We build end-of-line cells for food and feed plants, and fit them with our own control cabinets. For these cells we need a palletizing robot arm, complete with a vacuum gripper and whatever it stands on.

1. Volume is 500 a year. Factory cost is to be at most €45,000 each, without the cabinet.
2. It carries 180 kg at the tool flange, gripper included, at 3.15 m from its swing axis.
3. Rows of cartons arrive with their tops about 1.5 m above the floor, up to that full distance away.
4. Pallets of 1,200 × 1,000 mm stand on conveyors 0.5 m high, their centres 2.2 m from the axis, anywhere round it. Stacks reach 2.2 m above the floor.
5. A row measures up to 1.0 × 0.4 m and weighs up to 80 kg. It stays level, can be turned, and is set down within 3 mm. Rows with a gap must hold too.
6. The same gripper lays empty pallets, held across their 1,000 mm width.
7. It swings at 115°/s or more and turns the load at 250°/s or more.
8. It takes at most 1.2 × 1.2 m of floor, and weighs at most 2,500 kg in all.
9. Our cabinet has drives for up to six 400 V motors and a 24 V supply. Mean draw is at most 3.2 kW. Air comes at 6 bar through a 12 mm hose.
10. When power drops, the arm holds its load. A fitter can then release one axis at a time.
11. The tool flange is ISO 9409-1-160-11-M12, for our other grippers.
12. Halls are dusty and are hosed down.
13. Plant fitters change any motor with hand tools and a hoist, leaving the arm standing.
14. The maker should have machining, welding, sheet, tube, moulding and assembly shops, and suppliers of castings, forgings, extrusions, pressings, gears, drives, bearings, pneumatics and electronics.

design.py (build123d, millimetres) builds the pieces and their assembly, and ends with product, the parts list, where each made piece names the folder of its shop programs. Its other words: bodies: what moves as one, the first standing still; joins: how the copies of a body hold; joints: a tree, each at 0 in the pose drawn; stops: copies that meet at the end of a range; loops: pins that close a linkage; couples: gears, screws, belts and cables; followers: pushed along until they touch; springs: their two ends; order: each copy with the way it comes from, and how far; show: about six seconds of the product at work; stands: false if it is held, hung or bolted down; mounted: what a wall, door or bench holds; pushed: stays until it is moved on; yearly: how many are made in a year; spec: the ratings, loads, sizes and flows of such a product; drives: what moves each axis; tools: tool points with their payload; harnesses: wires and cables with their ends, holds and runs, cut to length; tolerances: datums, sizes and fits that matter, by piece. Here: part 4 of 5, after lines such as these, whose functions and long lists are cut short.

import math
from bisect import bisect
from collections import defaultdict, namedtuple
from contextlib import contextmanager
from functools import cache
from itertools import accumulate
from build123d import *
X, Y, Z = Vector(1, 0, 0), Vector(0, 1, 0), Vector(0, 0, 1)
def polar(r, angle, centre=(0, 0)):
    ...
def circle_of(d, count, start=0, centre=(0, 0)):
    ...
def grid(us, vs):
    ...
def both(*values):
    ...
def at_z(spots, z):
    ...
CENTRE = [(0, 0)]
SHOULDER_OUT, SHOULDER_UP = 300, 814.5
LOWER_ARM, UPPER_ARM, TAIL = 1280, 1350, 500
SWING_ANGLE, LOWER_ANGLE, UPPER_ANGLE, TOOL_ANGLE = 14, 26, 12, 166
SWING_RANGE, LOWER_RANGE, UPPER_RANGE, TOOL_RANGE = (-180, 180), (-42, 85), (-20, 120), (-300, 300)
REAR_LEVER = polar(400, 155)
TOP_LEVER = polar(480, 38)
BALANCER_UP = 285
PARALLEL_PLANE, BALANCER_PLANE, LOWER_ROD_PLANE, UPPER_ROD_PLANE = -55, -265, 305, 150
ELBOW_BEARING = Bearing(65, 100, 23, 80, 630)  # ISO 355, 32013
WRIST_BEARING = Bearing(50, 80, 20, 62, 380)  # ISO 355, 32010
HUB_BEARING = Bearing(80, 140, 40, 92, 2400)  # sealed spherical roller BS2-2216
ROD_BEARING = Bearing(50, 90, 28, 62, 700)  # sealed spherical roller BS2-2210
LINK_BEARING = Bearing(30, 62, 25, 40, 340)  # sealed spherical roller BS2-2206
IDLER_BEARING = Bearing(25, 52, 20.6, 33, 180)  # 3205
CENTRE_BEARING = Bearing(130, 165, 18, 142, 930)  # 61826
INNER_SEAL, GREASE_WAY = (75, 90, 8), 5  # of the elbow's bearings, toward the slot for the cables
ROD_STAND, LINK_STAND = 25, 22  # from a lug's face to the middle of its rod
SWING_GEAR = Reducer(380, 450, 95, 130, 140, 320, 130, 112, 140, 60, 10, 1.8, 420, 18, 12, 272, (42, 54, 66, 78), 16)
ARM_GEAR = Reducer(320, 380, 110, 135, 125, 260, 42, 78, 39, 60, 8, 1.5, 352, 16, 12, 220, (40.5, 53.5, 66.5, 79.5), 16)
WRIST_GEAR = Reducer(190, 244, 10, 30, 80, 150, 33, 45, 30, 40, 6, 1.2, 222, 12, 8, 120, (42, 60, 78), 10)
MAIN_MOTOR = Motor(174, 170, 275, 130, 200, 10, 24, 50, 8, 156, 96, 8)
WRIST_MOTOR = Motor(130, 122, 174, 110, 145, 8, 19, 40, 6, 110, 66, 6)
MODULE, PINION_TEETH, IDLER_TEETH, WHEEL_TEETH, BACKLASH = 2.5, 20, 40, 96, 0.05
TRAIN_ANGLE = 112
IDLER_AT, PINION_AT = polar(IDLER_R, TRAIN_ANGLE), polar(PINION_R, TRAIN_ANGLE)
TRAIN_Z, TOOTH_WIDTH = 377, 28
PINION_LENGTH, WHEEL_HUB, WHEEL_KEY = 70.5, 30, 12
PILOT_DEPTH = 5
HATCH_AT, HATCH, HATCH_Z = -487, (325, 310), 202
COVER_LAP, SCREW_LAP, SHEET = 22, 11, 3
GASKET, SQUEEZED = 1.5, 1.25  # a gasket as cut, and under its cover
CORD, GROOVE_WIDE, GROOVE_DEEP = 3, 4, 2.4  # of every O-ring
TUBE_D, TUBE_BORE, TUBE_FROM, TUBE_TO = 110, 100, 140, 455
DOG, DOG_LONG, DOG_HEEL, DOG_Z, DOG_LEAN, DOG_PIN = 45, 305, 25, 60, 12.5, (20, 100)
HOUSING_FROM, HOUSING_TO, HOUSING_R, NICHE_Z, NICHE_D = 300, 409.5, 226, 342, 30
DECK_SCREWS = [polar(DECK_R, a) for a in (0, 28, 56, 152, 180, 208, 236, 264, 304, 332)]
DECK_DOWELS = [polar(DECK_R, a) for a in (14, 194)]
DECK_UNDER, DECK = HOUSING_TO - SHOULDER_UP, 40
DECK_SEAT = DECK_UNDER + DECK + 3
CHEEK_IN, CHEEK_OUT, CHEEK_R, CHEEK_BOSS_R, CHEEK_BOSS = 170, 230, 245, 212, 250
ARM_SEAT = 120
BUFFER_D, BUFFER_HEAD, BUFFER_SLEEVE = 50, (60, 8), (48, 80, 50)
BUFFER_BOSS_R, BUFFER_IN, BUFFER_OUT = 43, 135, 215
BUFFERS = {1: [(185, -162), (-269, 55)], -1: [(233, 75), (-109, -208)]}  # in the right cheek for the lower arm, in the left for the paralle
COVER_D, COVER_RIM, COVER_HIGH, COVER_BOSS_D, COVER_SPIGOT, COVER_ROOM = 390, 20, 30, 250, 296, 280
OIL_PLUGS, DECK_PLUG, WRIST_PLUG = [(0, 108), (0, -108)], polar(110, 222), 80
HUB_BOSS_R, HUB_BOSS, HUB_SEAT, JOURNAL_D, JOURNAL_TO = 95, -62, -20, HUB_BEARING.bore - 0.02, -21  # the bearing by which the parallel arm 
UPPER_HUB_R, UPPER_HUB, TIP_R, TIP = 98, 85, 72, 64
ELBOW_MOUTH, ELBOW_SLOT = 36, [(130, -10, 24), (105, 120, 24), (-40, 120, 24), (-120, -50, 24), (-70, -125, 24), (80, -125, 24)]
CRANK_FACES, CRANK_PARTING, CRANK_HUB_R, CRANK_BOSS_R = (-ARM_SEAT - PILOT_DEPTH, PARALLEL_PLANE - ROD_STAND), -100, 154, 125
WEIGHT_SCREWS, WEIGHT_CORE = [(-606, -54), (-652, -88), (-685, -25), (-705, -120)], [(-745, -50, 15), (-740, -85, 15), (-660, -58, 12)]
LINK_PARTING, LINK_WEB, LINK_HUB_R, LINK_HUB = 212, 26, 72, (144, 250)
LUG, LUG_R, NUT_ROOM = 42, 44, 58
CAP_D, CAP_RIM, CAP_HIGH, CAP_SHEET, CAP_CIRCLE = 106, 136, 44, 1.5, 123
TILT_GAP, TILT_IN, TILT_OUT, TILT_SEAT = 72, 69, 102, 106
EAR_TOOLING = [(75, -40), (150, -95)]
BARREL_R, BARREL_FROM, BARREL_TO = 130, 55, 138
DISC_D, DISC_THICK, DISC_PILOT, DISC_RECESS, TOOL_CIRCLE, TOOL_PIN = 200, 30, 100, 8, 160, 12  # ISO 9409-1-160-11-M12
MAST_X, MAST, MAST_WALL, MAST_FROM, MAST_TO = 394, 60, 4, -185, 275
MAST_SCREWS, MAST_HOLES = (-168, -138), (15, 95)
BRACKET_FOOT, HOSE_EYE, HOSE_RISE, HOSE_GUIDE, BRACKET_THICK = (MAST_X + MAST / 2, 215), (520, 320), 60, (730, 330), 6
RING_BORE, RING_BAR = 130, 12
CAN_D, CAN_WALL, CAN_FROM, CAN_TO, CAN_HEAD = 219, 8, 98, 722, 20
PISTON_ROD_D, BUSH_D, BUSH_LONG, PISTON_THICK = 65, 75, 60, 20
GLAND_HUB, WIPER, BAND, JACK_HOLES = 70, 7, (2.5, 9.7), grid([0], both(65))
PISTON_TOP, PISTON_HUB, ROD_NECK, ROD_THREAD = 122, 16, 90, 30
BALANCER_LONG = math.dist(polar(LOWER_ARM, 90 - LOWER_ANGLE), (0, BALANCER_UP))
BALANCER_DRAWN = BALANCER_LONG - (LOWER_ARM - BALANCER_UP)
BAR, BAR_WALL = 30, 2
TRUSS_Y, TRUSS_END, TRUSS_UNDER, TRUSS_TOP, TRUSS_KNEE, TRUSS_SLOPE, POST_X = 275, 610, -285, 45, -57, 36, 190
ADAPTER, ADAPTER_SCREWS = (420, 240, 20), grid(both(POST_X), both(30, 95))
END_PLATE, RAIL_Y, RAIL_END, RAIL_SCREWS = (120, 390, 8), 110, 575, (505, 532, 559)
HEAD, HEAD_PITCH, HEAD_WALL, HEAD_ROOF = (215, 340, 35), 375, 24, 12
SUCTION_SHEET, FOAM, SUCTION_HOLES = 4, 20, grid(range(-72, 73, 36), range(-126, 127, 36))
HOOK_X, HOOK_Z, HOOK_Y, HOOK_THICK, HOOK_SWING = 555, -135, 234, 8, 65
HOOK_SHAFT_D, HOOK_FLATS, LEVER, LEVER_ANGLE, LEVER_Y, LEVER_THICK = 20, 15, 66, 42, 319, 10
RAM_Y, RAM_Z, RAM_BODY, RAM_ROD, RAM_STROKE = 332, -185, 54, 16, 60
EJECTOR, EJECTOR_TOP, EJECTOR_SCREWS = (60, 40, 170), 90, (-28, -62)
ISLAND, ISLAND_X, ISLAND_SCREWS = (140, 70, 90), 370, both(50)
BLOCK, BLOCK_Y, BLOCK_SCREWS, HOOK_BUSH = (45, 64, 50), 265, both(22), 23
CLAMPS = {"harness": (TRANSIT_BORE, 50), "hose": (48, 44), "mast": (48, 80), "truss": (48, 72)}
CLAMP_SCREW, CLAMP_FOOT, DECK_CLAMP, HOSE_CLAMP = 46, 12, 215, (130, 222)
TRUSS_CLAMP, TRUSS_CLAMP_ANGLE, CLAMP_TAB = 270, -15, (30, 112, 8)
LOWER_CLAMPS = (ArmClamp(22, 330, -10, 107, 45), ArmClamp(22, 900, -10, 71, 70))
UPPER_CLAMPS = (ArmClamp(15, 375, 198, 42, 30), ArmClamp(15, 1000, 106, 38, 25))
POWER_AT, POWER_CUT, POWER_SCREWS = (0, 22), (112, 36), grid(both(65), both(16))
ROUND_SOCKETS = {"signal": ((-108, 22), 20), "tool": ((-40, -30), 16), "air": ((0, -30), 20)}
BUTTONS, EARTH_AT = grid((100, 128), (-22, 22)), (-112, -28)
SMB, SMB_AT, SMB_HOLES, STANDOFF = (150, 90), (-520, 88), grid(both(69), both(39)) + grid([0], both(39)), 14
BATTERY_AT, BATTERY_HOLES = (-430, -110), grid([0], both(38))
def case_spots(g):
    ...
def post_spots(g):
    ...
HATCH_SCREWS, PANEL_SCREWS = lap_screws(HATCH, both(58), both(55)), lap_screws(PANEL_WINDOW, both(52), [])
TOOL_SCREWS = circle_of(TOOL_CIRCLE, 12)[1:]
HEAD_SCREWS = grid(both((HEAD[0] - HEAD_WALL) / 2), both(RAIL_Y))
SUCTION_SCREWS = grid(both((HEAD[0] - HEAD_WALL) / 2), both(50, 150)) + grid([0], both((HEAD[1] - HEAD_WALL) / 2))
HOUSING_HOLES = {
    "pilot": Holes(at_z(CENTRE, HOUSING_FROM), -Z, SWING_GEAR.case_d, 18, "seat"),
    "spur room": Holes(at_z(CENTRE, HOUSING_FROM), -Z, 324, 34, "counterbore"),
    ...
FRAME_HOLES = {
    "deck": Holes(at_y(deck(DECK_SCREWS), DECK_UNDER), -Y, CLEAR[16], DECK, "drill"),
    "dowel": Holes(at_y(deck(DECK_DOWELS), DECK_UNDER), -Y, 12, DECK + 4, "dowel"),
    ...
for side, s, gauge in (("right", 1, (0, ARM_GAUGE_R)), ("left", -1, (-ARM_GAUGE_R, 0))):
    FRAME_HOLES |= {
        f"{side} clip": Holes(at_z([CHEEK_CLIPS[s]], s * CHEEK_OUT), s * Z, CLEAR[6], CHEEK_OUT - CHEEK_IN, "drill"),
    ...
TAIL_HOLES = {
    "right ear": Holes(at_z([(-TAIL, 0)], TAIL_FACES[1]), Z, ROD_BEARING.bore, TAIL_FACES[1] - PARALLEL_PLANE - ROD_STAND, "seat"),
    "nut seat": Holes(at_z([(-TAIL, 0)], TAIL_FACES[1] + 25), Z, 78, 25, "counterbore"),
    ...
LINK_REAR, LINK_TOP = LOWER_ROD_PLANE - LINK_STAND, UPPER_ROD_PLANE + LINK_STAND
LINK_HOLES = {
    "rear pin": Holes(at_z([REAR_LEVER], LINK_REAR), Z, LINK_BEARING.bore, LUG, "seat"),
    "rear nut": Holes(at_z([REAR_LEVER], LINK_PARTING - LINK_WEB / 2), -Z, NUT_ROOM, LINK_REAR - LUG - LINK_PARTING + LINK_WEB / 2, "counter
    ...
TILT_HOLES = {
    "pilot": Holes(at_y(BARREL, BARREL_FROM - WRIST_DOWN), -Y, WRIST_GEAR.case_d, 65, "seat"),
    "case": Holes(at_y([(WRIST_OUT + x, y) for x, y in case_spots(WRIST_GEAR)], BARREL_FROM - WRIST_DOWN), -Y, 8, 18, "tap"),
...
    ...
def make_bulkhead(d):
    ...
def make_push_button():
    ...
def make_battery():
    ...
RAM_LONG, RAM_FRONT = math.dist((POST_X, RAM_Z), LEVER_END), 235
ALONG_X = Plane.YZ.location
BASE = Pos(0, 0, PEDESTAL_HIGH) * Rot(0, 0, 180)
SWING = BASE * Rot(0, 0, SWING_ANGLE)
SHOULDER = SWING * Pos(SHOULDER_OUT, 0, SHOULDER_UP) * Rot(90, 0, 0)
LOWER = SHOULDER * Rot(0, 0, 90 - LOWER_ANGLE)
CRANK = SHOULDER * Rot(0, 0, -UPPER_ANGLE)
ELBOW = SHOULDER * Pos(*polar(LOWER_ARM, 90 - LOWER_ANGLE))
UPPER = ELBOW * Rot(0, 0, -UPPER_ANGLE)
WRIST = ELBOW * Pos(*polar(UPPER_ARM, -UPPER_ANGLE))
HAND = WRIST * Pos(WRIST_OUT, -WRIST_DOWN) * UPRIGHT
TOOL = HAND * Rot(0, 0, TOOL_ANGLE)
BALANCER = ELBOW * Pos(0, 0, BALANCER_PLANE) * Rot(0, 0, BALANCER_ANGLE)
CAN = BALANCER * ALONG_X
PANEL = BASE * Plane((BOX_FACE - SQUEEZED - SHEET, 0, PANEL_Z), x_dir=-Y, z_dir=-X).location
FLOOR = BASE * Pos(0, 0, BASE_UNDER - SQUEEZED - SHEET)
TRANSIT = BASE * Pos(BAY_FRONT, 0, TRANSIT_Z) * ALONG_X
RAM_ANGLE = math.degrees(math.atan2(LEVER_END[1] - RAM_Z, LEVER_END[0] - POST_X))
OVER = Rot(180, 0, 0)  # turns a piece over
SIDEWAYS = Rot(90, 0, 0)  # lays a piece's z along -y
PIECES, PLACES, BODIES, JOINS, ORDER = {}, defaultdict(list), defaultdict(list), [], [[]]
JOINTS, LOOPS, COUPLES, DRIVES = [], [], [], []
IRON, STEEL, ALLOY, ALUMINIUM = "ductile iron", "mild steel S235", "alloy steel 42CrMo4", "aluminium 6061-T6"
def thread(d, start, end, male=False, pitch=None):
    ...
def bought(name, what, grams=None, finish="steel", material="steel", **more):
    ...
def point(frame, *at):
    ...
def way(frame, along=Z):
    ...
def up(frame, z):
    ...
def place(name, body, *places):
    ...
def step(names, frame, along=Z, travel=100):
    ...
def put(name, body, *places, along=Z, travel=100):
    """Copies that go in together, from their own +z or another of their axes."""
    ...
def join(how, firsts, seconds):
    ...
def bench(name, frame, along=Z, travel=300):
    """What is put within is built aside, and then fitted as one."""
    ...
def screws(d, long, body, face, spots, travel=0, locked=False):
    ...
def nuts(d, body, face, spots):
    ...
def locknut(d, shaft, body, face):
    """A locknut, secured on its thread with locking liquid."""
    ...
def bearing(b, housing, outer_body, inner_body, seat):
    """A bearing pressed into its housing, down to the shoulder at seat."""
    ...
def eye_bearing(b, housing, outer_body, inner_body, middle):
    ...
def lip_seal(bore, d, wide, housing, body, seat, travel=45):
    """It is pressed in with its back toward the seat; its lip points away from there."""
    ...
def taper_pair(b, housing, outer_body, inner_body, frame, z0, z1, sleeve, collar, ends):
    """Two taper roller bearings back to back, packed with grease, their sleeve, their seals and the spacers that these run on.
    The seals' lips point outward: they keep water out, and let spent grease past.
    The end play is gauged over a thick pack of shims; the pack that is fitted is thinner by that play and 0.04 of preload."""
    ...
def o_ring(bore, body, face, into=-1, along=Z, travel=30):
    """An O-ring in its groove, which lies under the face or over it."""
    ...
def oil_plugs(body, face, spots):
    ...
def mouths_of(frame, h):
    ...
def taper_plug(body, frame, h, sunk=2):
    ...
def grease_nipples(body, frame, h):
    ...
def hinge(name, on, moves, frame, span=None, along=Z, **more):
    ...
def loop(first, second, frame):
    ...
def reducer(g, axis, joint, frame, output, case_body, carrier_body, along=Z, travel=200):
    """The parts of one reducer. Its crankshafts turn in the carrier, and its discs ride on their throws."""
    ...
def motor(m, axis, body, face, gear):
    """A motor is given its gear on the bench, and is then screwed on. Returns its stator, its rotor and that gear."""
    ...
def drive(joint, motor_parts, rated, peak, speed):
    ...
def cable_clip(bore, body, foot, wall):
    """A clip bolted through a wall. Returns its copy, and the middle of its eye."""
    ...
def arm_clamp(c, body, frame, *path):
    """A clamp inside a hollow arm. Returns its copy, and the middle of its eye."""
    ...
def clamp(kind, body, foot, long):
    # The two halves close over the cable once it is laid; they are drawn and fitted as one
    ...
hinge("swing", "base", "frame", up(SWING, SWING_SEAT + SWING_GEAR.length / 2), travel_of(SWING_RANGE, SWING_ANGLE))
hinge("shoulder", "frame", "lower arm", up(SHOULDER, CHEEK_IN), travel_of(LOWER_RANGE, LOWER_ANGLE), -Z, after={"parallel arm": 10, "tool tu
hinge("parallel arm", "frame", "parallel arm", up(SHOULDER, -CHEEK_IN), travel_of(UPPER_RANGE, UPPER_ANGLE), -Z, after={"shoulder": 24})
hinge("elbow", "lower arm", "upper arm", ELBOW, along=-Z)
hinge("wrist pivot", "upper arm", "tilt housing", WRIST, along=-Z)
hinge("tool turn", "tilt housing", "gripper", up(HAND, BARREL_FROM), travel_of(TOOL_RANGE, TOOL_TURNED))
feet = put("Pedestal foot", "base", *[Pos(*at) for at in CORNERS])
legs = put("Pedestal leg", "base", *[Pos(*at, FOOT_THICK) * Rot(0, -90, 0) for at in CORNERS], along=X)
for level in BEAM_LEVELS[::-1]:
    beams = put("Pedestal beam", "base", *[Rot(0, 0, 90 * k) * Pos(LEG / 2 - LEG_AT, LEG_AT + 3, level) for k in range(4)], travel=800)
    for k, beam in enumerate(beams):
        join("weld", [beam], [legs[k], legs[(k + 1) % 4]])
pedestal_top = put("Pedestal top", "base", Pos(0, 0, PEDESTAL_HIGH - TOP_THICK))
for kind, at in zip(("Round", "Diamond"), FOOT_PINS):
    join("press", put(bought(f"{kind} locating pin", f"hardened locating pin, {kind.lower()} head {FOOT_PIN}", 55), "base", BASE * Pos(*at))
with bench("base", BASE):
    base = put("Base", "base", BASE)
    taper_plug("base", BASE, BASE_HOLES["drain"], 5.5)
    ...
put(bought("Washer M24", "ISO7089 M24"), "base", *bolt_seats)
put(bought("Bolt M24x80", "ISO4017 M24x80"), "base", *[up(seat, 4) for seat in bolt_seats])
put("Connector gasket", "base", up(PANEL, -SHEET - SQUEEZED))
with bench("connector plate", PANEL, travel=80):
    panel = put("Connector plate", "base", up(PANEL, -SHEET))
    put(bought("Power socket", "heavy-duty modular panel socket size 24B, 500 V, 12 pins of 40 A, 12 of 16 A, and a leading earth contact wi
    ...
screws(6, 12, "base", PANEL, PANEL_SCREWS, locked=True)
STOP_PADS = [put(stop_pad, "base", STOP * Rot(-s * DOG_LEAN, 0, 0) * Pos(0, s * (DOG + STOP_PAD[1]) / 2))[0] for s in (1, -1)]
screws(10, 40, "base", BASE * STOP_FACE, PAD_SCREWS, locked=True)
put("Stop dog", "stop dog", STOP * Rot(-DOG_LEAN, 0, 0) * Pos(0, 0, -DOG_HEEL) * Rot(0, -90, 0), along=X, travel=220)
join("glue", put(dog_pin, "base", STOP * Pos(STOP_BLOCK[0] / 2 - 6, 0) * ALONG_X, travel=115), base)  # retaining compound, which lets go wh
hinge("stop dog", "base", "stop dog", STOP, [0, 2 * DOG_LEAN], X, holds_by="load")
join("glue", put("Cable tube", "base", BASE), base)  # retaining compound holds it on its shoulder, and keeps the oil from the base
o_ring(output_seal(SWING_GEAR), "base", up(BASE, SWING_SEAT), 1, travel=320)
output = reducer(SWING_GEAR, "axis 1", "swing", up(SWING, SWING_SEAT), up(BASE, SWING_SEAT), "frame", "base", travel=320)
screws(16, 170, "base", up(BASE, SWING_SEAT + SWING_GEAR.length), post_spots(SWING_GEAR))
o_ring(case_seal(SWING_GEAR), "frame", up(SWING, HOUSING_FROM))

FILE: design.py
housing = put("Gear housing", "frame", SWING, travel=200)
taper_plug("frame", SWING, HOUSING_HOLES["level"])
first_well, *NICHES, last_well = case_spots(SWING_GEAR)
screws(12, 65, "frame", up(SWING, NICHE_Z), NICHES)
put(bought("Sealing washer M12", "bonded sealing washer 12.7x19x1.5", 2, "zinc steel"), "frame", *[SWING * Pos(*at, NICHE_Z) for at in (first_well, last_well)])
screws(12, 65, "frame", up(SWING, NICHE_Z + 1.5), (first_well, last_well))
join("press", put(bought("Dowel 12x28", "ISO2338 12x28"), "frame", *[SWING * Pos(*at, HOUSING_TO - 15) for at in DECK_DOWELS]), housing)
WHEEL, IDLER = up(SWING, TRAIN_Z) * Rot(0, 0, TRAIN_ANGLE), SWING * Pos(*IDLER_AT, TRAIN_Z) * Rot(0, 0, TRAIN_ANGLE + 180 / IDLER_TEETH)
put("Centre wheel", "centre wheel", WHEEL)
# The wave spring holds the wheel on its shoulder, and takes up what the heights of reducer, housing and frame stray
put(bought("Wave spring", "wave spring washer 131x142x0.8, 6 high when free, 300 N at 3", 15, "blackened steel", "spring steel", flexible=True), "centre wheel", up(WHEEL, WHEEL_HUB - 0.15))
with bench("idler", IDLER, travel=60):
    eye_bearing(IDLER_BEARING, put("Idler", "idler", IDLER), "idler", "frame", up(IDLER, 2 + IDLER_BEARING.width / 2))
put("Idler pin", "frame", up(IDLER, 2))
screws(10, 45, "frame", up(IDLER, 17), CENTRE, locked=True)
put(bought("Deck seal", "endless round sealing cord, 3 mm, NBR", 10, "black rubber", "rubber NBR"), "frame", up(SWING, HOUSING_TO - GROOVE_DEEP / 2) * Rot(0, 0, TRAIN_ANGLE))
with bench("frame", SWING):
    frame = put("Frame", "frame", SHOULDER)
    lip_seal(TUBE_D, 130, 12, frame, "frame", up(SWING, HOUSING_TO + 35) * OVER)  # its lip points down, toward the oil
    bearing(CENTRE_BEARING, frame, "frame", "centre wheel", up(SWING, HOUSING_TO + 18.5) * OVER)
DECK_TOP = up(SWING, HOUSING_TO + DECK)
ORDER[-1][-1] = {"put": screws(16, 70, "frame", DECK_TOP, DECK_SCREWS), "path": [[0, 0, 120], way(SWING, -X * 700)]}
oil_plugs("frame", DECK_TOP, [DECK_PLUG])
clamp("harness", "frame", DECK_TOP * Pos(DECK_CLAMP, 0), 25)
MOTOR_FACES = {1: SWING * Pos(*PINION_AT, SHOULDER_UP + DECK_SEAT) * Rot(0, 0, 180)}
swing_motor = motor(MAIN_MOTOR, "axis 1", "frame", MOTOR_FACES[1], SWING_GEAR)
hinge("centre wheel", "frame", "centre wheel", up(WHEEL, WHEEL_HUB + 9))
hinge("idler", "frame", "idler", up(IDLER, 12))
COUPLES[:0] = [{"follows": "centre wheel", "drive": "swing", "ratio": -ratio(SWING_GEAR), "between": ["Swing reducer input shaft-1", output], "unit": True},
               {"follows": "idler", "drive": "centre wheel", "ratio": -WHEEL_TEETH / IDLER_TEETH, "between": ["Idler-1", "Centre wheel-1"]},
               {"follows": "axis 1 rotor", "drive": "idler", "ratio": -IDLER_TEETH / PINION_TEETH, "between": ["Pinion-1", "Idler-1"]}]
drive("swing", swing_motor, 3900, 9800, 130)

# Axes 2 and 3: the arms, joined by the hub bearing, hang between the cheeks, and the reducers go in from outside
SIDES = (SHOULDER, SHOULDER * Rot(0, 180, 0))
for side, s in zip(SIDES, (1, -1)):
    for x, y in BUFFERS[s]:
        stud = put("Buffer stud", "frame", side * Pos(s * x, y, BUFFER_OUT), travel=170)
        sleeve = bought("Buffer sleeve", "polyurethane buffer tube {1}x{0}x{2}, 90 Shore A".format(*BUFFER_SLEEVE), 190, "#c8c8b8 rubber", "TPU")
        join("press", stud, frame + put(sleeve, "frame", side * Pos(s * x, y, BUFFER_IN) * OVER, travel=55))
CLIPS = {"right": cable_clip(18, "frame", SHOULDER * Pos(*FRAME_HOLES["right clip"].mouths[0]), CHEEK_OUT - CHEEK_IN),
         "left": cable_clip(26, "frame", SHOULDER * Pos(*FRAME_HOLES["left clip"].mouths[0]) * Rot(0, 0, -90) * OVER, CHEEK_OUT - CHEEK_IN)}
with bench("arms", SHOULDER, Y, 600):
    bearing(HUB_BEARING, put("Lower arm", "lower arm", LOWER), "lower arm", "parallel arm", up(LOWER, HUB_SEAT) * OVER)
    CLIPS["lower 1"] = arm_clamp(LOWER_CLAMPS[0], "lower arm", LOWER, (0, 0, -50), (-540, 0, 0))
    CLIPS["lower 2"] = arm_clamp(LOWER_CLAMPS[1], "lower arm", LOWER, (0, 10, -30), (480, 0, 0))
    put("Parallel arm", "parallel arm", CRANK, along=-Z, travel=60)

for k, side, joint, arm_body, carrier in ((2, SIDES[0], "shoulder", "lower arm", LOWER), (3, SIDES[1], "parallel arm", "parallel arm", CRANK * OVER)):
    o_ring(output_seal(ARM_GEAR), arm_body, up(carrier, ARM_SEAT), 1, travel=150)
    output = reducer(ARM_GEAR, f"axis {k}", joint, up(side, ARM_SEAT), up(carrier, ARM_SEAT), "frame", arm_body)
    screws(16, 150, arm_body, up(carrier, ARM_SEAT + ARM_GEAR.length), post_spots(ARM_GEAR))
    cover = up(side, ARM_SEAT + ARM_GEAR.flange_to)
    o_ring(case_seal(ARM_GEAR), "frame", cover)
    put("Gearbox cover", "frame", cover)
    screws(12, 60, "frame", up(cover, COVER_RIM - 8), case_spots(ARM_GEAR))
    MOTOR_FACES[k] = up(cover, COVER_HIGH)
    oil_plugs("frame", MOTOR_FACES[k], OIL_PLUGS)
    parts = motor(MAIN_MOTOR, f"axis {k}", "frame", MOTOR_FACES[k], ARM_GEAR)
    COUPLES.append({"follows": f"axis {k} rotor", "drive": joint, "ratio": ratio(ARM_GEAR) * (-1 if k == 2 else 1), "between": [parts[2], output], "unit": True})
    drive(joint, parts, 4200, 10900, 130)

# Elbow and levelling link
with bench("upper arm", UPPER, Y):
    upper_arm = put("Upper arm", "upper arm", UPPER)
    for ear in (ELBOW * OVER, ELBOW):
        lip_seal(*INNER_SEAL, upper_arm, "upper arm", up(ear, ELBOW_MOUTH + 0.5), 55)
    taper_pair(ELBOW_BEARING, upper_arm, "upper arm", "lower arm", ELBOW, -UPPER_HUB, UPPER_HUB, "Elbow sleeve", "Elbow spacer", [1])
    taper_pair(WRIST_BEARING, upper_arm, "upper arm", "tilt housing", WRIST, -TIP, TIP, "Wrist sleeve", "Wrist spacer", [1])
    for hub in ("elbow", "wrist"):
        grease_nipples("upper arm", UPPER, TAIL_HOLES[f"{hub} nipple"])
    CLIPS["upper 1"] = arm_clamp(UPPER_CLAMPS[0], "upper arm", UPPER, (0, 10, -20), (-320, 20, 0), (0, 0, 120))
    CLIPS["upper 2"] = arm_clamp(UPPER_CLAMPS[1], "upper arm", UPPER, (0, 0, -20), (140, -45, 0), (0, -170, 0))
    clamp("hose", "upper arm", UPPER * Pos(*HOSE_CLAMP, -66) * OVER, 20)
elbow_shaft = put("Elbow shaft", "lower arm", ELBOW, along=-Z, travel=430)
with bench("link", ELBOW, travel=160):
    taper_pair(ELBOW_BEARING, put("Link", "link", ELBOW), "link", "lower arm", ELBOW, *LINK_HUB, "Link sleeve", "Elbow spacer", [0, 1])
    grease_nipples("link", ELBOW, LINK_HOLES["link nipple"])
locknut(65, elbow_shaft, "lower arm", up(ELBOW, ELBOW_NUT))
put("Link cap", "link", up(ELBOW, LINK_HUB[1]))
screws(5, 10, "link", up(ELBOW, LINK_HUB[1] + CAP_SHEET), circle_of(CAP_CIRCLE, 4), locked=True)
hinge("link", "lower arm", "link", up(ELBOW, sum(LINK_HUB) / 2))


def rod(name, b, frame, long, first, second, lugs, along=Z):
    """A rod with its two bearings and spacers; it is hinged on the first body, and closes a loop on the second."""
    with bench(name.lower(), frame, along, 150):
        casting = put(name, name.lower(), frame)
        for x, on, lug_face in zip((0, long), (first, second), lugs):
            eye_bearing(b, casting, name.lower(), on, frame * Pos(x, 0))
            put("Rod spacer" if b is ROD_BEARING else "Link spacer", on, lug_face, along=-Z)
    hinge(name.lower(), first, name.lower(), frame)
    loop(name.lower(), second, frame * Pos(long, 0))


def pin(name, d, body, lug_face, lug):
    locknut(d, put(name, body, lug_face, travel=lug + 60), body, up(lug_face, -lug) * OVER)


# Parallel rod and counterweight
CRANK_LUG, TAIL_LUG = CRANK * Pos(-TAIL, 0, PARALLEL_PLANE - ROD_STAND), UPPER * Pos(-TAIL, 0, PARALLEL_PLANE + ROD_STAND) * OVER
rod("Parallel rod", ROD_BEARING, CRANK * Pos(-TAIL, 0, PARALLEL_PLANE) * Rot(0, 0, 90 - LOWER_ANGLE + UPPER_ANGLE), LOWER_ARM, "parallel arm", "upper arm", (CRANK_LUG, TAIL_LUG), Y)
pin("Crank pin", 50, "parallel arm", CRANK_LUG, PIN_LUGS["crank"])
pin("Tail pin", 50, "upper arm", TAIL_LUG, PIN_LUGS["tail"])
put("Counterweight", "parallel arm", up(CRANK, CRANK_FACES[1]), along=-X, travel=200)
screws(16, 60, "parallel arm", up(CRANK, CRANK_FACES[0] + 13) * OVER, [(x, -y) for x, y in WEIGHT_SCREWS], locked=True)

# The springs give 7.3 kN with the arm upright and 16.7 kN at full lean. Two M12 jacking screws through the head hold the piston while the balancer is pinned on; breathers then take their place.
BALANCER_EYE, BALANCER_LUG = BALANCER * Pos(BALANCER_LONG, 0) * Rot(0, 0, 180), SHOULDER * Pos(0, BALANCER_UP, BALANCER_PLANE + ROD_STAND) * OVER
SPRING_FROM = PISTON_TOP + PISTON_THICK + BALANCER_DRAWN
with bench("balancer", BALANCER, -Z, 80):
    head = put("Balancer head", "balancer", up(CAN, CAN_FROM))
    ear = put("Balancer ear", "balancer", BALANCER, along=-X)
    can = put("Balancer tube", "balancer", up(CAN, CAN_FROM))
    join("weld", head, ear + can)
    eye_bearing(ROD_BEARING, ear, "balancer", "lower arm", BALANCER)
    with bench("balancer piston", CAN, travel=620):
        eye = put("Balancer eye", "balancer rod", BALANCER_EYE)
        piston_rod = put("Balancer rod", "balancer rod", up(CAN, SPRING_FROM), along=-Z)
        join("weld", eye, piston_rod)
        eye_bearing(ROD_BEARING, eye, "balancer rod", "frame", BALANCER_EYE)
        put("Rod spacer", "frame", BALANCER_LUG, along=-Z)
        with bench("balancer gland", CAN, -Z, 620):
            gland = put("Balancer gland", "balancer", up(CAN, CAN_TO))
            bush = bought("Guide bush", "self-lubricating PTFE and glass fibre plain bush 65x75x60, bore 65.1 once pressed in", 125, "#3a3a3a plastic", "composite")
            join("press", put(bush, "balancer", up(CAN, CAN_TO - GLAND_HUB), along=-Z), gland)
            join("press", put(bought("Rod wiper", "metal-cased rod wiper seal 65x75x7", 25, "black rubber", "rubber NBR"), "balancer", up(CAN, CAN_TO - WIPER - 1)), gland)
        for name in ("Inner spring", "Middle spring", "Outer spring"):
            put(name, "balancer", up(CAN, SPRING_FROM), along=-Z, travel=580)
        join("glue", put("Balancer piston", "balancer rod", up(CAN, SPRING_FROM - PISTON_THICK), along=-Z), piston_rod)
        band = bought("Guide band", "PTFE and bronze piston guide strip {1}x{0}, cut to length".format(*BAND), 45, "#6a5a48 plastic", "PTFE", flexible=True)
        ORDER[-1].append({"put": place(band, "balancer rod", up(CAN, SPRING_FROM - PISTON_THICK + BAND_GROOVE[1])), "in_place": "wound"})
    join("glue", gland, can)
locknut(50, elbow_shaft, "lower arm", up(ELBOW, BALANCER_NUT) * OVER)
pin("Balancer pin", 50, "frame", BALANCER_LUG, PIN_LUGS["balancer"])
breather = bought("Breather", "sintered bronze breather plug M12", 12, "brass", "brass", threads=[thread(12, (0, 0, 0), (0, 0, -9), True)])
ORDER[-1].append({"put": place(breather, "balancer", *mouths_of(up(CAN, CAN_FROM), HEAD_JACKS)), "path": [way(CAN, -14 * Z), way(CAN, -400 * X)]})
hinge("balancer", "lower arm", "balancer", BALANCER)
BALANCER_STROKE = math.dist(polar(LOWER_ARM, 90 - LOWER_RANGE[1]), (0, BALANCER_UP)) - BALANCER_LONG
JOINTS.append({"name": "balancer rod", "type": "slide", "on": "balancer", "moves": "balancer rod", "at": point(CAN, 0, 0, CAN_TO - GLAND_HUB + BUSH_LONG / 2), "axis": way(CAN), "range": [-BALANCER_DRAWN - 1, BALANCER_STROKE + 1]})
loop("balancer rod", "frame", BALANCER_EYE)

# Wrist, with axis 4 and the hose mast
OUTPUT, MOTOR_FACES[4] = DISC_THICK - PILOT_DEPTH, up(HAND, BARREL_TO) * Rot(0, 0, 180)
DISC = HAND * Rot(0, 0, TOOL_ANGLE)
with bench("wrist", WRIST, X):
    put("Tilt housing", "tilt housing", WRIST)
    CLIPS["wrist"] = cable_clip(15, "tilt housing", WRIST * Pos(*EAR_TOOLING[0], -TILT_OUT) * Rot(0, 180, 0), TILT_OUT - TILT_GAP)
    with bench("wrist gear", HAND, -Z, 120):
        put("Turning disc", "gripper", DISC)
        taper_plug("gripper", DISC, DISC_HOLES["drain"])
        o_ring(output_seal(WRIST_GEAR), "gripper", up(DISC, OUTPUT), 1)
        output = reducer(WRIST_GEAR, "axis 4", "tool turn", up(HAND, OUTPUT), up(DISC, OUTPUT), "tilt housing", "gripper")
        screws(10, 90, "gripper", up(DISC, OUTPUT + WRIST_GEAR.length), post_spots(WRIST_GEAR))
        o_ring(case_seal(WRIST_GEAR), "tilt housing", up(HAND, BARREL_FROM))
    screws(8, 35, "tilt housing", up(HAND, OUTPUT + WRIST_GEAR.flange_from) * OVER, case_spots(WRIST_GEAR))
    oil_plugs("tilt housing", up(HAND, BARREL_TO - 3), [(WRIST_PLUG, 0)])
    taper_plug("tilt housing", WRIST, TILT_HOLES["level"])
    parts = motor(WRIST_MOTOR, "axis 4", "tilt housing", MOTOR_FACES[4], WRIST_GEAR)
COUPLES.append({"follows": "axis 4 rotor", "drive": "tool turn", "ratio": ratio(WRIST_GEAR), "between": [parts[2], output], "unit": True})
drive("tool turn", parts, 450, 1300, 300)
wrist_shaft = put("Wrist shaft", "tilt housing", WRIST, along=-Z, travel=240)
locknut(50, wrist_shaft, "tilt housing", up(WRIST, TILT_SEAT))

# Levelling rods
FRAME_LUG, REAR_LUG = SHOULDER * Pos(*REAR_LEVER, LINK_REAR), ELBOW * Pos(*REAR_LEVER, LINK_REAR)
TOP_LUG, TOWER_LUG = ELBOW * Pos(*TOP_LEVER, LINK_TOP) * OVER, WRIST * Pos(*TOP_LEVER, UPPER_ROD_PLANE - LINK_STAND)
rod("Lower rod", LINK_BEARING, up(FRAME_LUG, LINK_STAND) * Rot(0, 0, 90 - LOWER_ANGLE), LOWER_ARM, "frame", "link", (FRAME_LUG, REAR_LUG))
rod("Upper rod", LINK_BEARING, ELBOW * Pos(*TOP_LEVER, UPPER_ROD_PLANE) * Rot(0, 0, -UPPER_ANGLE), UPPER_ARM, "link", "tilt housing", (TOP_LUG, TOWER_LUG), Y)
put("Frame pin", "frame", FRAME_LUG)
screws(12, 110, "frame", up(FRAME_LUG, 42), CENTRE, locked=True)
for on, lug_face in (("link", REAR_LUG), ("link", TOP_LUG), ("tilt housing", TOWER_LUG)):
    pin("Link pin", 30, on, lug_face, LUG)
MAST_FOOT = WRIST * Pos(MAST_X + MAST / 2, MAST_FROM) * Rot(0, 0, 90)
BRACKET_FACE = up(WRIST, -MAST / 2 - BRACKET_THICK)
with bench("mast", WRIST, X, 100):
    mast, bracket = put("Hose mast", "tilt housing", MAST_FOOT), put("Hose bracket", "tilt housing", BRACKET_FACE, along=-Z)
    guide = bought("Hose ring", f"welded steel ring, bar {RING_BAR}, bore {RING_BORE}", 395, "#8c8e92 paint", STEEL)
    join("weld", bracket, mast + put(guide, "tilt housing", BRACKET_FACE * Pos(*HOSE_GUIDE, (BRACKET_THICK - RING_BORE - RING_BAR) / 2) * SIDEWAYS, along=-Y, travel=30))
screws(10, 20, "tilt housing", WRIST * Pos(MAST_X + MAST_WALL, 0) * ALONG_X, grid(MAST_SCREWS, [0]), MAST + 20, locked=True)
clamp("mast", "tilt housing", BRACKET_FACE * Pos(*HOSE_EYE) * Rot(0, 0, HOSE_RISE) * OVER, 25)
nuts(6, "tilt housing", up(WRIST, -MAST / 2), EYE_SCREWS)

# Gripper: the second truss and pair of hooks are the first, turned about the flange
HALVES = (TOOL, TOOL * Rot(0, 0, 180))
HEAD_FACES = [TOOL * Pos(k * HEAD_PITCH, 0, TRUSS_UNDER) for k in (-1, 0, 1)]
TRUSS_OUT, TRUSS_IN = -TRUSS_Y - BAR / 2, -TRUSS_Y + BAR / 2
EJECTORS = [TOOL * Pos(x, TRUSS_OUT - row * EJECTOR[1]) * Rot(0, 0, turn) for x, row, turn in ((-POST_X, 0.5, 180), (POST_X, 0.5, 180), (POST_X, 1.5, 0))]
VALVES, TAB = TOOL * Pos(ISLAND_X, TRUSS_IN), TOOL * Pos(TRUSS_CLAMP, -TRUSS_Y, TRUSS_TOP) * Rot(0, 0, TRUSS_CLAMP_ANGLE)
with bench("gripper", TOOL, -Z, 200):
    chords, top_chords = [], []
    for half in HALVES:
        truss = half * Pos(0, -TRUSS_Y) * SIDEWAYS
        ends = (truss, truss * Rot(0, 180, 0))
        chord = put("Bottom chord", "gripper", truss * Pos(-TRUSS_END, TRUSS_UNDER + BAR / 2))
        if not chords:
            cross_tubes = put("Cross tube", "gripper", *[h * Pos(KNEE[0], TRUSS_IN, TRUSS_UNDER + BAR / 2) * Rot(0, 0, 90) for h in HALVES])
        end_posts = put("End post", "gripper", *[end * Pos(KNEE[0], POST_FROM) * Rot(0, 0, 90) for end in ends], along=X)
        inner_posts = put("Inner post", "gripper", *[truss * Pos(x, POST_FROM) * Rot(0, 0, 90) for x in both(POST_X)], along=X)
        slopes = step(place("Sloping chord", "gripper", *[end * Pos(*KNEE) * Rot(0, 0, 180 - TRUSS_SLOPE) for end in ends]), TOOL)
        top = put("Top chord", "gripper", truss * Pos(*RIDGE) * Rot(0, 0, 180), along=-Y)
        join("weld", chord, end_posts + inner_posts + cross_tubes)
        join("weld", top, slopes + inner_posts)
        for post, slope in zip(end_posts, slopes):
            join("weld", [post], [slope])
        chords, top_chords = chords + chord, top_chords + top
    join("weld", put("Cross bar", "gripper", *[h * Pos(POST_X, TRUSS_IN, BAR / 2) * Rot(0, 0, 90) for h in HALVES]), top_chords)
    join("weld", put("Clamp tab", "gripper", TAB), top_chords[:1])
    for half, tube in zip(HALVES, cross_tubes):
        join("weld", put("End plate", "gripper", up(half, TRUSS_UNDER - END_PLATE[2]), along=-Z), [tube])
    adapter = put("Adapter plate", "gripper", TOOL, along=-Z, travel=350)
    screws(8, 35, "gripper", up(TOOL, -ADAPTER[2]) * OVER, ADAPTER_SCREWS)
    join("press", put(bought("Dowel 12x20", "ISO2338 12x20"), "gripper", TOOL * Pos(TOOL_CIRCLE / 2, 0, -11)), adapter)
    rails = place("Head rail", "gripper", *[TOOL * Pos(-RAIL_END, y, TRUSS_UNDER + BAR / 2) for y in both(RAIL_Y)])
    ORDER[-1].append({"put": rails, "path": [[0, 0, 60], way(TOOL, X * 1250)]})
    screws(8, 25, "gripper", up(TOOL, TRUSS_UNDER - END_PLATE[2]) * OVER, grid(both(*RAIL_SCREWS), both(RAIL_Y)))
    for k, face in enumerate(HEAD_FACES, 1):
        with bench(f"suction head {k}", face, -Z, 100):
            put("Suction head", "gripper", face)
            put(bought("Hose nipple", "hose nipple M24 for 25 mm hose, with strainer and sealing ring", 45, "aluminium", "aluminium", threads=[thread(24, (0, 0, 0), (0, 0, -11), True)]), "gripper", face)
            put("Head gasket", "gripper", up(face, -HEAD[2] - GASKET), along=-Z)
            under = up(face, -HEAD[2] - SQUEEZED - SUCTION_SHEET)
            plate = put("Suction plate", "gripper", under, along=-Z)
            screws(4, 12, "gripper", under * OVER, SUCTION_SCREWS, locked=True)
            join("glue", put("Foam pad", "gripper", up(under, -FOAM), along=-Z), plate)
        screws(6, 40, "gripper", up(face, BAR), HEAD_SCREWS, locked=True)
    for label, half in zip(("right", "left"), HALVES):
        side, hooks, barrel, piston = half * SIDEWAYS, f"{label} hooks", f"{label} cylinder", f"{label} cylinder rod"
        shaft, ram = side * Pos(HOOK_X, HOOK_Z), side * Pos(POST_X, RAM_Z, RAM_Y) * Rot(0, 0, RAM_ANGLE)
        with bench(hooks, shaft, -X, 20):
            axle = put("Hook shaft", hooks, shaft * Rot(0, 0, LEVER_ANGLE))
            for s in (1, -1):
                join("weld", put("Pallet hook", hooks, up(shaft, s * HOOK_Y - HOOK_THICK / 2) * Rot(0, 0, 270 - HOOK_SWING), along=s * Z), axle)
            for k, end in enumerate((shaft, shaft * OVER), 1):
                with bench(f"{label} block {k}", end, travel=100):
                    block = put("Hook block", "gripper", up(end, BLOCK_Y))
                    join("press", put(bought("Hook bush", "flanged polymer plain bush, bore 20, seat 23, flange 30", 5, "#3a3a3a plastic", "acetal"), "gripper", up(end, BLOCK_Y - BLOCK[2] / 2), along=-Z), block)
        ORDER[-1][-1] = {"put": [f"@{hooks}"], "path": [way(shaft, Vector(-45, 36, 0)), way(shaft, Z * 700)]}
        for y in both(TRUSS_Y):
            screws(6, 12, "gripper", half * Pos(TRUSS_END - BAR + BAR_WALL, y, HOOK_Z) * ALONG_X, grid([0], BLOCK_SCREWS), BAR + 15, locked=True)
        lever = shaft * Rot(0, 0, LEVER_ANGLE) * Pos(0, 0, LEVER_Y + LEVER_THICK / 2)
        put("Hook lever", hooks, up(lever, -LEVER_THICK))
        put(bought("Large washer M8", "ISO 7093 washer 8.4x24x2", 6), hooks, lever)
        screws(8, 16, hooks, up(lever, 2), CENTRE, locked=True)
        put("Cylinder spacer", "gripper", side * Pos(POST_X, RAM_Z, -TRUSS_OUT))
        what = "pneumatic cylinder ISO 15552, bore 40, stroke 60 with a stop tube of 40, 6 bar, with eyes and reed switches"
        unit = step(place(bought("Hook cylinder barrel", what, 1000, "#77797c paint", "aluminium"), barrel, ram) + place(bought("Hook cylinder rod", what, 450), piston, ram), ram)
        for long, on, head in ((80, "gripper", up(ram, 8)), (16, hooks, ram * Pos(RAM_LONG, 0, 8))):
            put(bought(f"Shoulder screw 12x{long}", f"ISO 7379 shoulder screw 12x{long}, M10", 25 + long, "blackened steel", threads=[thread(10, (0, 0, -long), (0, 0, -long - 16), True)]), on, head, travel=long + 20)
        nuts(10, "gripper", side * Pos(POST_X, RAM_Z, -TRUSS_IN) * OVER, CENTRE)
        hinge(hooks, "gripper", hooks, shaft)
        hinge(barrel, "gripper", barrel, ram)
        JOINTS.append({"name": piston, "type": "slide", "on": barrel, "moves": piston, "at": point(ram, RAM_FRONT - 20, 0, 0), "axis": way(ram, -X), "range": [0, RAM_STROKE]})
        loop(piston, hooks, ram * Pos(RAM_LONG, 0))
        DRIVES.append({"joint": piston, "by": unit, "rated": 600, "peak": 630, "speed": 200})
    for where in EJECTORS:
        step(place(bought("Vacuum ejector", "multi-stage vacuum ejector 6 bar, 360 l/min, with non-return valve, silencer and 24 V vacuum switch", 650, "#5a5654 paint", "aluminium"), "gripper", where), TOOL, -Y)
    for x, stack, long in ((-POST_X, 1, 50), (POST_X, 2, 90)):
        screws(6, long, "gripper", TOOL * Pos(x, TRUSS_OUT + BAR_WALL) * SIDEWAYS * Rot(0, 180, 0), grid([0], EJECTOR_SCREWS), long + BAR, locked=True)
        nuts(6, "gripper", TOOL * Pos(x, TRUSS_OUT - stack * EJECTOR[1]) * SIDEWAYS, grid([0], EJECTOR_SCREWS))
    clamp("truss", "gripper", up(TAB, CLAMP_TAB[2]), 20)
    island_threads = [thread(6, (x, 0, RIDGE[1]), (x, 14, RIDGE[1])) for x in ISLAND_SCREWS]
    put(bought("Valve island", "valve island 24 V 10 W, five bistable valves, bus node with inputs", 1200, "#4c5054 paint", "aluminium", threads=island_threads), "gripper", VALVES, along=Y, travel=40)
    screws(6, 12, "gripper", TOOL * Pos(ISLAND_X, TRUSS_IN - BAR_WALL) * SIDEWAYS, grid(ISLAND_SCREWS, [RIDGE[1]]), BAR + 15, locked=True)
screws(12, 35, "gripper", up(TOOL, -ADAPTER[2]) * OVER, TOOL_SCREWS)

# The hatch is shut last, over the wiring
HATCH_FACE = BASE * Pos(HATCH_AT, 0, HATCH_Z)
put("Hatch gasket", "base", HATCH_FACE)
put("Hatch cover", "base", up(HATCH_FACE, SQUEEZED))
screws(6, 12, "base", up(HATCH_FACE, SQUEEZED + SHEET), HATCH_SCREWS, locked=True)


#   Motors: one screened, jacketed torsion cable each, with three phases, earth and the brake's pair; its screen is earthed all round in the transit and in its plug.
#   They take 400 V from the cabinet's four drives through the power socket; 18 A rated and 48 A peak on axes 1 to 3, 5 A and 14.5 A on axis 4.
#   Brakes: 24 V, 3.5 A from the cabinet's contactor through the brake board, or from its push buttons; a stop cuts drives and contactor, and the springs close the brakes.
#   Resolvers: read by the measurement board, which takes 24 V, 0.3 A and RS-485 from the signal socket, and 3.6 V from its battery.
#   Earth: from the power socket's leading earth contact to a stud in the base casting, and to one in the connector plate.
#   Gripper: 24 V, 0.5 A and a CAN pair from the tool socket, pinned to CiA 303-1, and air at 6 bar, to the valve island; it drives the ejectors and cylinders, and reads their switches.

def end(on, by, frame, at, out, **more):
    return {"on": on, "by": by, "at": point(frame, *at), "out": way(frame, out), **more}


def hold(frame, at, along=X, **how):
    return {"at": point(frame, *at), "along": way(frame, Vector(along).normalized()), **how}


def led(frame, *spots):
    return [point(frame, *at) for at in spots]


def sleeved(*via):
    return {"via": list(via), "cover": "braid"}


def behind(kind, by, **more):
    return end(f"{kind.capitalize()} socket-1", by, PANEL, (*ROUND_SOCKETS[kind][0], -16), -Z, **more)


WIRED = ORDER[0][-4]["put"][0]
LAST_CLIPS = {1: ("left", 290), 2: ("right", 360), 3: ("left", 256), 4: ("wrist", 106)}
PLUG_TURNS = {1: -1, 2: -1, 3: 1, 4: 1}  # the angled plugs are turned 45 degrees toward the last clip
CONDUIT = "white conduit 36"
CUPS = {"row": way(PANEL, X), "pitch": 2.5}
POWER_PINS = {str(k): point(PANEL, *at, -18) for k, at in enumerate(shifted(grid([8 * k - 44 for k in range(12)], both(8)), POWER_AT), 1)}
POWER_PINS |= {stud: point(PANEL, x, POWER_AT[1], -18) for stud, x in zip(("PE1", "PE2"), both(52))}
ARM_ENDS = {"power": end("Power socket-1", "ferrule", PANEL, (*POWER_AT, -18), -Z, row=way(PANEL, X), pins=POWER_PINS),
            **{name: end(nut, "ring M6", seat, (0, 0, HEXAGON[6][1]), X, row=way(seat)) for name, (nut, seat) in STUDS.items()},
            "jackets": {"by": "strip", "at": point(BASE, -560, 0, 126), "along": way(BASE, X)},
            "tool": behind("tool", "solder", **CUPS), "air": behind("air", "fitting"),
            "release": {"board": "Brake board-1", "ref": "J1"}, "brakes": {"board": "Brake board-1", "ref": "J2"},
            "bus": end("Valve island-1", "M12 5", VALVES, (ISLAND[0] / 2, 30, 5), X, fitted_in_place=True), "inlet": end("Valve island-1", "fitting", VALVES, (ISLAND[0] / 2, 30, -28), X)}
ARM_HOLDS = {"floor": hold(TRANSIT, (0, 0, 6), Z, by="Cable transit-1"),
             "deck": hold(DECK_TOP, (DECK_CLAMP, 0, CLAMPS["harness"][1]), by="Harness clamp-1"),
             "panel": hold(BASE, (-610, 0, 128)),
             **{name: hold(eye, (0, 0, 0), by=copy) for name, (copy, eye) in CLIPS.items()},
             "hose": hold(UPPER, (*HOSE_CLAMP, -66 - CLAMPS["hose"][1]), by="Hose clamp-1"),
             "mast": hold(BRACKET_FACE, (*HOSE_EYE, -CLAMPS["mast"][1]), polar(1, HOSE_RISE), by="Mast clamp-1"),
             "truss": hold(TAB, (0, 0, CLAMP_TAB[2] + CLAMPS["truss"][1]), by="Truss clamp-1")}
ARM_RUNS = [["power", 90, "panel"], ["plate earth", 165, "panel"], ["base earth", 220, "panel"], ["release", 145, "panel"], ["brakes", 200, "panel"], ["panel", 50, "jackets"], {"via": ["jackets", 305, "floor"], "cover": "ties"},
            ["tool", 445, "floor"], ["air", 440, "floor"],
            # Through axis 1 the cables lie loose and greased, without braid or ties, so that each twists by itself over the whole run
            ["floor", 1130, *led(BASE, (-150, 0, 55), (-25, 0, 95), (12, 0, 200)), *led(SWING, (-15, 0, 400), (5, 0, 520), (90, 0, 560)), "deck"],
            sleeved("deck", 750, *led(SHOULDER, (30, -290, 12), (75, -195, 28), (45, -80, 34)), *led(LOWER, (70, -20, 36)), "lower 1"), sleeved("lower 1", 566, "lower 2"),
            sleeved("lower 2", 880, *led(LOWER, (1150, -25, 14)), *led(UPPER, (62, -20, 14), (95, 110, 12), (190, 170, 5)), "upper 1"), sleeved("upper 1", 637, "upper 2"),
            sleeved("upper 2", 620, *led(UPPER, (1080, 70, 0), (1150, -10, 0), (1195, -85, -45)), *led(WRIST, (-60, -75, -120)), "wrist"),
            sleeved("lower 2", 950, *led(LOWER, (1150, -25, -10)), *led(UPPER, (58, -25, -12), (30, 85, -12), (-45, 170, -5), (-25, 230, -62), (45, 226, -108)), "hose"),
            {"via": ["hose", 1840, *led(UPPER, (351, 165, -125), (654, 117, -130), (919, 145, -130), (1205, 215, -130), (1580, 252, -128)), "mast"], "cover": CONDUIT},
            # The hose slides through the ring; the arch over it is the slack that axis 4 winds round the wrist
            {"via": ["mast", 2850, *led(WRIST, *at_z([(570, 470), (500, 820), (550, 1020), (720, 1080), (880, 980), (910, 770), (760, 460), HOSE_GUIDE, (685, 200)], -116)), *led(TOOL, (-372, -280, 255), (-223, -295, 135), (-55, -270, 120), (157, -252, 124)), "truss"], "cover": CONDUIT},
            ["truss", 370, *led(TOOL, (480, -262, 100), (540, -235, 40)), "bus"], ["truss", 420, *led(TOOL, (480, -245, 90), (535, -215, 20)), "inlet"],
            sleeved("deck", 435, *led(SHOULDER, (-10, -305, 60), (15, -272, 190), (-40, -270, 252)), "right"), sleeved("deck", 420, *led(SHOULDER, (-5, -312, -55), (-60, -340, -190), (-100, -315, -252)), "left")]
ARM_WIRES = [["PE", "power.PE1", "base earth.1", "6 mm2 green-yellow"], ["PE", "power.PE2", "plate earth.1", "4 mm2 green-yellow"],
             *([net, f"power.{17 + k}", f"release.{k + 1}", f"0.75 mm2 {colour}", 3.5] for k, (net, colour) in enumerate((("+24V", "red"), ("RELEASE", "orange"), ("GND", "blue"), ("GND", "blue"))))]

ARM_CABLES = [{"kind": "black PU hose 12x8", "d": 12, "from": "air", "to": "inlet"},
              {"kind": "4x0.5 screened CAN robot cable, twisted pairs", "d": 6.4, "from": "tool", "to": "bus",
               "cores": [[net, str(k), str(k), colour, 0.5] for k, (net, colour) in enumerate((("CAN_SCREEN", "drain"), ("TOOL_24V", "red"), ("TOOL_0V", "black"), ("CAN_H", "white"), ("CAN_L", "blue")), 1)]}]
for k, face in MOTOR_FACES.items():
    m, housing, plug, size, across_jacket, amps = (MAIN_MOTOR, f"Main motor housing-{k}", "M23 6", 4, 13, 18) if k < 4 else (WRIST_MOTOR, "Wrist motor housing-1", "M17 6", 1.5, 10, 5)
    (power, _), (resolver, _) = motor_sockets(m)
    away = Vector(PLUG_TURNS[k], 0, -1).normalized()
    ARM_ENDS |= {f"motor {k}": end(housing, plug, face, power, -Y, exit=way(face, away)), f"resolver {k}": end(housing, "M12 8", face, resolver, -Y, exit=way(face, away)),
                 f"channel {k}": {"board": "Measurement board-1", "ref": f"J{k + 2}", "keyed": "numbered sleeves"}}
    ARM_HOLDS[f"fork {k}"] = hold(face, Vector(power) - 35 * Y + 130 * away, away)
    ARM_RUNS += [[f"channel {k}", 280 - 13 * k, "floor"], sleeved(*LAST_CLIPS[k], f"fork {k}"), sleeved(f"fork {k}", 117 if k < 4 else 121, f"motor {k}"), [f"fork {k}", 135 - 23 * PLUG_TURNS[k], f"resolver {k}"]]
    # In the order of the plug's pins: net, where it comes from, size, colour and amps
    feeds = [(f"U{k}", f"power.{4 * k - 3}", size, "black", amps), (f"V{k}", f"power.{4 * k - 2}", size, "brown", amps), ("PE", f"power.{4 * k - 1}", size, "green-yellow", 0),
             (f"BRAKE{k}", f"brakes.{k}", 0.5, "red", 1), ("GND", f"brakes.{k + 6}", 0.5, "blue", 1), (f"W{k}", f"power.{4 * k}", size, "grey", amps)]
    ARM_WIRES += [[net, source, f"jackets.{6 * k - 6 + n}", f"{mm2} mm2 flex PTFE 600 V {colour}", load] for n, (net, source, mm2, colour, load) in enumerate(feeds, 1)]
    ARM_CABLES.append({"kind": f"4x{size} screened robot cable 600 V, PUR, with a brake pair", "d": across_jacket, "from": "jackets", "to": f"motor {k}",
                       "cores": [[net, str(6 * k - 6 + n), str(n), f"{colour} {mm2} mm2", load] for n, (net, _, mm2, colour, load) in enumerate(feeds, 1)]})
    cores = zip((f"EXC{k}", f"S{k}", f"K{k}", "GND", "GND", "MID", "MID"), ("red", "yellow", "pink", "drain", "blue", "green", "grey"))
    ARM_CABLES.append({"kind": "6x0.14 screened robot cable, twisted pairs", "d": 5, "from": f"channel {k}", "to": f"resolver {k}", "cores": [[net, str(n), str(n), colour, 0.05] for n, (net, colour) in enumerate(cores, 1)]})

HARNESSES = [
    {"name": "Arm", "after": WIRED, "ends": ARM_ENDS, "holds": ARM_HOLDS, "runs": ARM_RUNS, "wires": ARM_WIRES, "cables": ARM_CABLES},
    {"name": "Signal", "after": WIRED, "ends": {"socket": behind("signal", "solder", **CUPS), "board": {"board": "Measurement board-1", "ref": "J1"}}, "runs": [["socket", 170, "board"]],
     "cables": [{"kind": "4x0.25 screened cable, twisted pairs", "d": 5, "from": "socket", "to": "board",
                 "cores": [[net, str(k), str(k), colour, 0.3] for k, (net, colour) in enumerate((("+24V", "brown"), ("GND", "white"), ("RS485_A", "green"), ("RS485_B", "yellow")), 1)]}]},
    {"name": "Battery", "after": WIRED, "runs": [["cell", 200, "board"]],
     "ends": {"cell": end("Backup battery-1", "lead", FLOOR * Pos(*BATTERY_AT, STANDOFF), (0, 31, 20), Y, row=way(FLOOR, X), pitch=3), "board": {"board": "Measurement board-1", "ref": "J2"}},
     "wires": [["BATTERY", "cell.1", "board.1", "AWG24 red", 0.02], ["GND", "cell.2", "board.2", "AWG24 black", 0.02]]},
    {"name": "Buttons", "after": WIRED, "runs": [{"via": [f"button {k}", 230, "board"], "cover": "twisted"} for k in range(1, 5)],
     "ends": {"board": {"board": "Brake board-1", "ref": "J3"}, **{f"button {k}": end(f"Brake release button-{k}", "solder", PANEL, (*at, -18), -Z, row=way(PANEL, X), pitch=5) for k, at in enumerate(BUTTONS, 1)}},
     "wires": [[net, f"board.{pole}", f"button {k}.{n}", f"AWG22 {colour}", 1] for k in range(1, 5) for n, net, pole, colour in ((1, "BUTTONS", k, "red"), (2, f"BRAKE{k}", k + 5, "orange"))]}]


def lead(name, kind, d, first, second, *course, **more):
    """One hose or ready-made cable on the gripper; its course is lengths, points and a tie."""
    via = ["tie" if isinstance(c, dict) else point(TOOL, *c) if isinstance(c, tuple) else c for c in course]
    HARNESSES.append({"name": name, "ends": {"a": first, "b": second}, "holds": {"tie": c for c in course if isinstance(c, dict)}, "runs": [{"via": ["a", *via, "b"], **more}],
                      "cables": [{"kind": kind, "d": d, "from": "a", "to": "b"}]})


def tied(bar, x, y, d):
    return hold(TOOL, (x, y, POST_FROM + d / 2 + 0.3), tie=bar)


def island_port(by, x, y):
    return end("Valve island-1", by, VALVES, (x, y, TRUSS_TOP - ISLAND[2]), -Z, keyed="numbered sleeves")


SUCTION_WAYS = ((675, (-350, -330, 20), (-375, -325, -85), (-375, -200, -120), (-375, -70, -120)), (660, (20, -332, 20), (-10, -300, -80), (0, -110, -100)),
                (1010, (420, -375, 80), (570, -300, 130), (560, -120, 70), (410, -10, -100)))
AIR_WAYS = ((455, (190, -235, -225), tied("Bottom chord-1", -10, -TRUSS_Y - 4, 8), 300), (250,), (280,))
SWITCH_WAYS = ((385, (190, -235, -205), tied("Bottom chord-1", 20, -TRUSS_Y + 6, 4), 280), (250,), (280,))
HOOK_WAYS = (((240,), (150,), (170,)),
             [(first, tied("Head rail-2", x, RAIL_Y + off, d), second) for first, x, off, d, second in ((610, 135, 10, 6, 480), (790, -130, -10, 6, 410), (775, -160, 10, 4, 315))])
for k, (where, face, suction, air, switch) in enumerate(zip(EJECTORS, HEAD_FACES, SUCTION_WAYS, AIR_WAYS, SWITCH_WAYS), 1):
    ejector, under = f"Vacuum ejector-{k}", EJECTOR_TOP - EJECTOR[2]
    lead(f"Suction {k}", "white PU suction hose 32x25", 32, end(ejector, "fitting", where, (EJECTOR[0] / 2 + 22, 0, EJECTOR_TOP - 28), X), end(f"Hose nipple-{k}", "fitting", face, (0, 0, 36), Z), *suction, cover="white sleeve")
    lead(f"Ejector air {k}", "black PU hose 8x6", 8, island_port("fitting", 20 * k - 80, 36), end(ejector, "fitting", where, (14, 0, under), -Z), *air)
    lead(f"Vacuum switch {k}", "M8 sensor cable", 4, island_port("M8 3", 20 * k - 80, 12), end(ejector, "M8 3", where, (-14, 0, under), -Z), *switch)
for k, (half, courses) in enumerate(zip(HALVES, HOOK_WAYS), 1):
    ram, barrel = half * SIDEWAYS * Pos(POST_X, RAM_Z, RAM_Y) * Rot(0, 0, RAM_ANGLE), f"Hook cylinder barrel-{k}"
    for label, x, port, course in zip(("out", "in"), (46, RAM_FRONT - 16), (40 * k - 40, 40 * k - 20), courses):
        lead(f"Hooks {label} {k}", "black PU hose 6x4", 6, island_port("fitting", port, 36), end(barrel, "fitting", ram, (x, 0, -RAM_BODY / 2), -Z), *course)
    lead(f"Reed switches {k}", "M8 sensor cable", 4, island_port("M8 4", 30 * k - 10, 12), end(barrel, "M8 4", ram, (170, 0, 2 - RAM_BODY / 2), -Z), *courses[2])


def copies(name, piece):
    return [where * piece for where in PLACES[name]]


if __name__ == "__main__":
    assembly = Compound(children=[
        *copies("Pedestal foot", make_pedestal_foot()),  # Pedestal foot
        *copies("Pedestal leg", make_pedestal_leg()),  # Pedestal leg
        *copies("Pedestal beam", make_pedestal_beam()),  # Pedestal beam
        *copies("Pedestal top", make_pedestal_top()),  # Pedestal top
        *copies("Round locating pin", make_locating_pin(False)),  # Round locating pin
        *copies("Diamond locating pin", make_locating_pin(True)),  # Diamond locating pin
        *copies("Base", make_base()),  # Base
        *copies("Taper plug", make_taper_plug()),  # Taper plug
        *copies("Sealing washer M6", make_round(ring(6.7, 11, 0, 1))),  # Sealing washer M6
        *copies("Screw M6x40", make_cap_screw(6, 40)),  # Screw M6x40
        *copies("Cable transit", make_cable_transit()),  # Cable transit
        *copies("Floor gasket", make_floor_gasket()),  # Floor gasket
        *copies("Plinth plate", make_plinth_plate()),  # Plinth plate
        *copies("Floor plate", make_floor_plate()),  # Floor plate
        *copies("Standoff", make_round(ring(3, 4.2, 0, STANDOFF))),  # Standoff
        *copies("Measurement board", make_measurement_board()),  # Measurement board
        *copies("Screw M3x8", make_cap_screw(3, 8)),  # Screw M3x8
        *copies("Brake board", make_brake_board()),  # Brake board
        *copies("Backup battery", make_battery()),  # Backup battery
        *copies("Harness clamp", make_clamp(*CLAMPS["harness"])),  # Harness clamp
        *copies("Screw M6x20, thread lock", make_cap_screw(6, 20)),  # Screw M6x20, thread lock
        *copies("Screw M6x12, thread lock", make_cap_screw(6, 12)),  # Screw M6x12, thread lock
        *copies("Washer M24", make_round(ring(25, 44, 0, 4))),  # Washer M24
        *copies("Bolt M24x80", make_round(ring(0, 24, -80, 0), hexagon(HEXAGON[24][0], 0, HEXAGON[24][1]))),  # Bolt M24x80
        *copies("Connector gasket", make_connector_gasket()),  # Connector gasket
        *copies("Connector plate", make_connector_plate()),  # Connector plate
        *copies("Power socket", make_power_socket()),  # Power socket
        *copies("Screw M4x12", make_cap_screw(4, 12)),  # Screw M4x12
        *copies("Nut M4", make_nut(4, *HEXAGON[4])),  # Nut M4
        *copies("Signal socket", make_bulkhead(ROUND_SOCKETS["signal"][1])),  # Signal socket
        *copies("Panel nut M20", make_nut(20, 24, 4)),  # Panel nut M20
        *copies("Tool socket", make_bulkhead(ROUND_SOCKETS["tool"][1])),  # Tool socket
        *copies("Panel nut M16", make_nut(16, 20, 4)),  # Panel nut M16
        *copies("Air socket", make_bulkhead(ROUND_SOCKETS["air"][1])),  # Air socket
        *copies("Brake release button", make_push_button()),  # Brake release button
        *copies("Panel nut M12", make_nut(12, 16, 4)),  # Panel nut M12
        *copies("Button guard", make_button_guard()),  # Button guard
        *copies("Screw M6x20", make_cap_screw(6, 20)),  # Screw M6x20
        *copies("Serrated washer M6", make_round(ring(6.4, 11, 0, 0.7))),  # Serrated washer M6
        *copies("Nut M6", make_nut(6, *HEXAGON[6])),  # Nut M6
        *copies("Stop dog", make_stop_dog()),  # Stop dog
        *copies("Stop pad", make_stop_pad()),  # Stop pad
        *copies("Screw M10x40, thread lock", make_cap_screw(10, 40)),  # Screw M10x40, thread lock
        *copies("Dog pin", make_round(turned(stepped(-DOG_PIN[1], (DOG_PIN[0] - 0.03, 0), lead=2)), less=[ring(0, 10, -18, 0)])),  # Dog pin
        *copies("Cable tube", make_cable_tube()),  # Cable tube
        *copies("O ring 300", make_round(Solid.make_torus(151.5, CORD / 2))),  # O ring 300
        *copies("Swing reducer case", make_reducer_case(SWING_GEAR)),  # Swing reducer case
        *copies("Swing reducer carrier", make_reducer_carrier(SWING_GEAR)),  # Swing reducer carrier
        *copies("Swing reducer main bearing", make_reducer_bearing(SWING_GEAR)),  # Swing reducer main bearing
        *copies("Swing reducer seal", make_lip_seal(SWING_GEAR.output_d, race_d(SWING_GEAR), 7)),  # Swing reducer seal
        *copies("Swing reducer crankshaft", make_reducer_crank(SWING_GEAR)),  # Swing reducer crankshaft
        *copies("Swing reducer first disc", make_reducer_disc(SWING_GEAR, False)),  # Swing reducer first disc
        *copies("Swing reducer second disc", make_reducer_disc(SWING_GEAR, True)),  # Swing reducer second disc
        *copies("Swing reducer input shaft", make_centre_shaft()),  # Swing reducer input shaft
        *copies("Screw M16x170", make_cap_screw(16, 170)),  # Screw M16x170
        *copies("O ring 385", make_round(Solid.make_torus(194, CORD / 2))),  # O ring 385
        *copies("Gear housing", make_gear_housing()),  # Gear housing
        *copies("Screw M12x65", make_cap_screw(12, 65)),  # Screw M12x65
        *copies("Sealing washer M12", make_round(ring(12.7, 19, 0, 1.5))),  # Sealing washer M12
        *copies("Dowel 12x28", make_round(turned(stepped(0, (12, 28), lead=1.2)))),  # Dowel 12x28
        *copies("Centre wheel", make_centre_wheel()),  # Centre wheel
        *copies("Wave spring", make_wave_spring()),  # Wave spring
        *copies("Idler", make_idler()),  # Idler
        *copies("Idler bearing outer ring", make_bearing_ring(IDLER_BEARING, True)),  # Idler bearing outer ring
        *copies("Idler bearing inner ring", make_bearing_ring(IDLER_BEARING, False)),  # Idler bearing inner ring
        *copies("Circlip 52", make_circlip(52)),  # Circlip 52
        *copies("Idler pin", make_idler_pin()),  # Idler pin
        *copies("Screw M10x45, thread lock", make_cap_screw(10, 45)),  # Screw M10x45, thread lock
        *copies("Deck seal", make_deck_seal()),  # Deck seal
        *copies("Frame", make_frame()),  # Frame
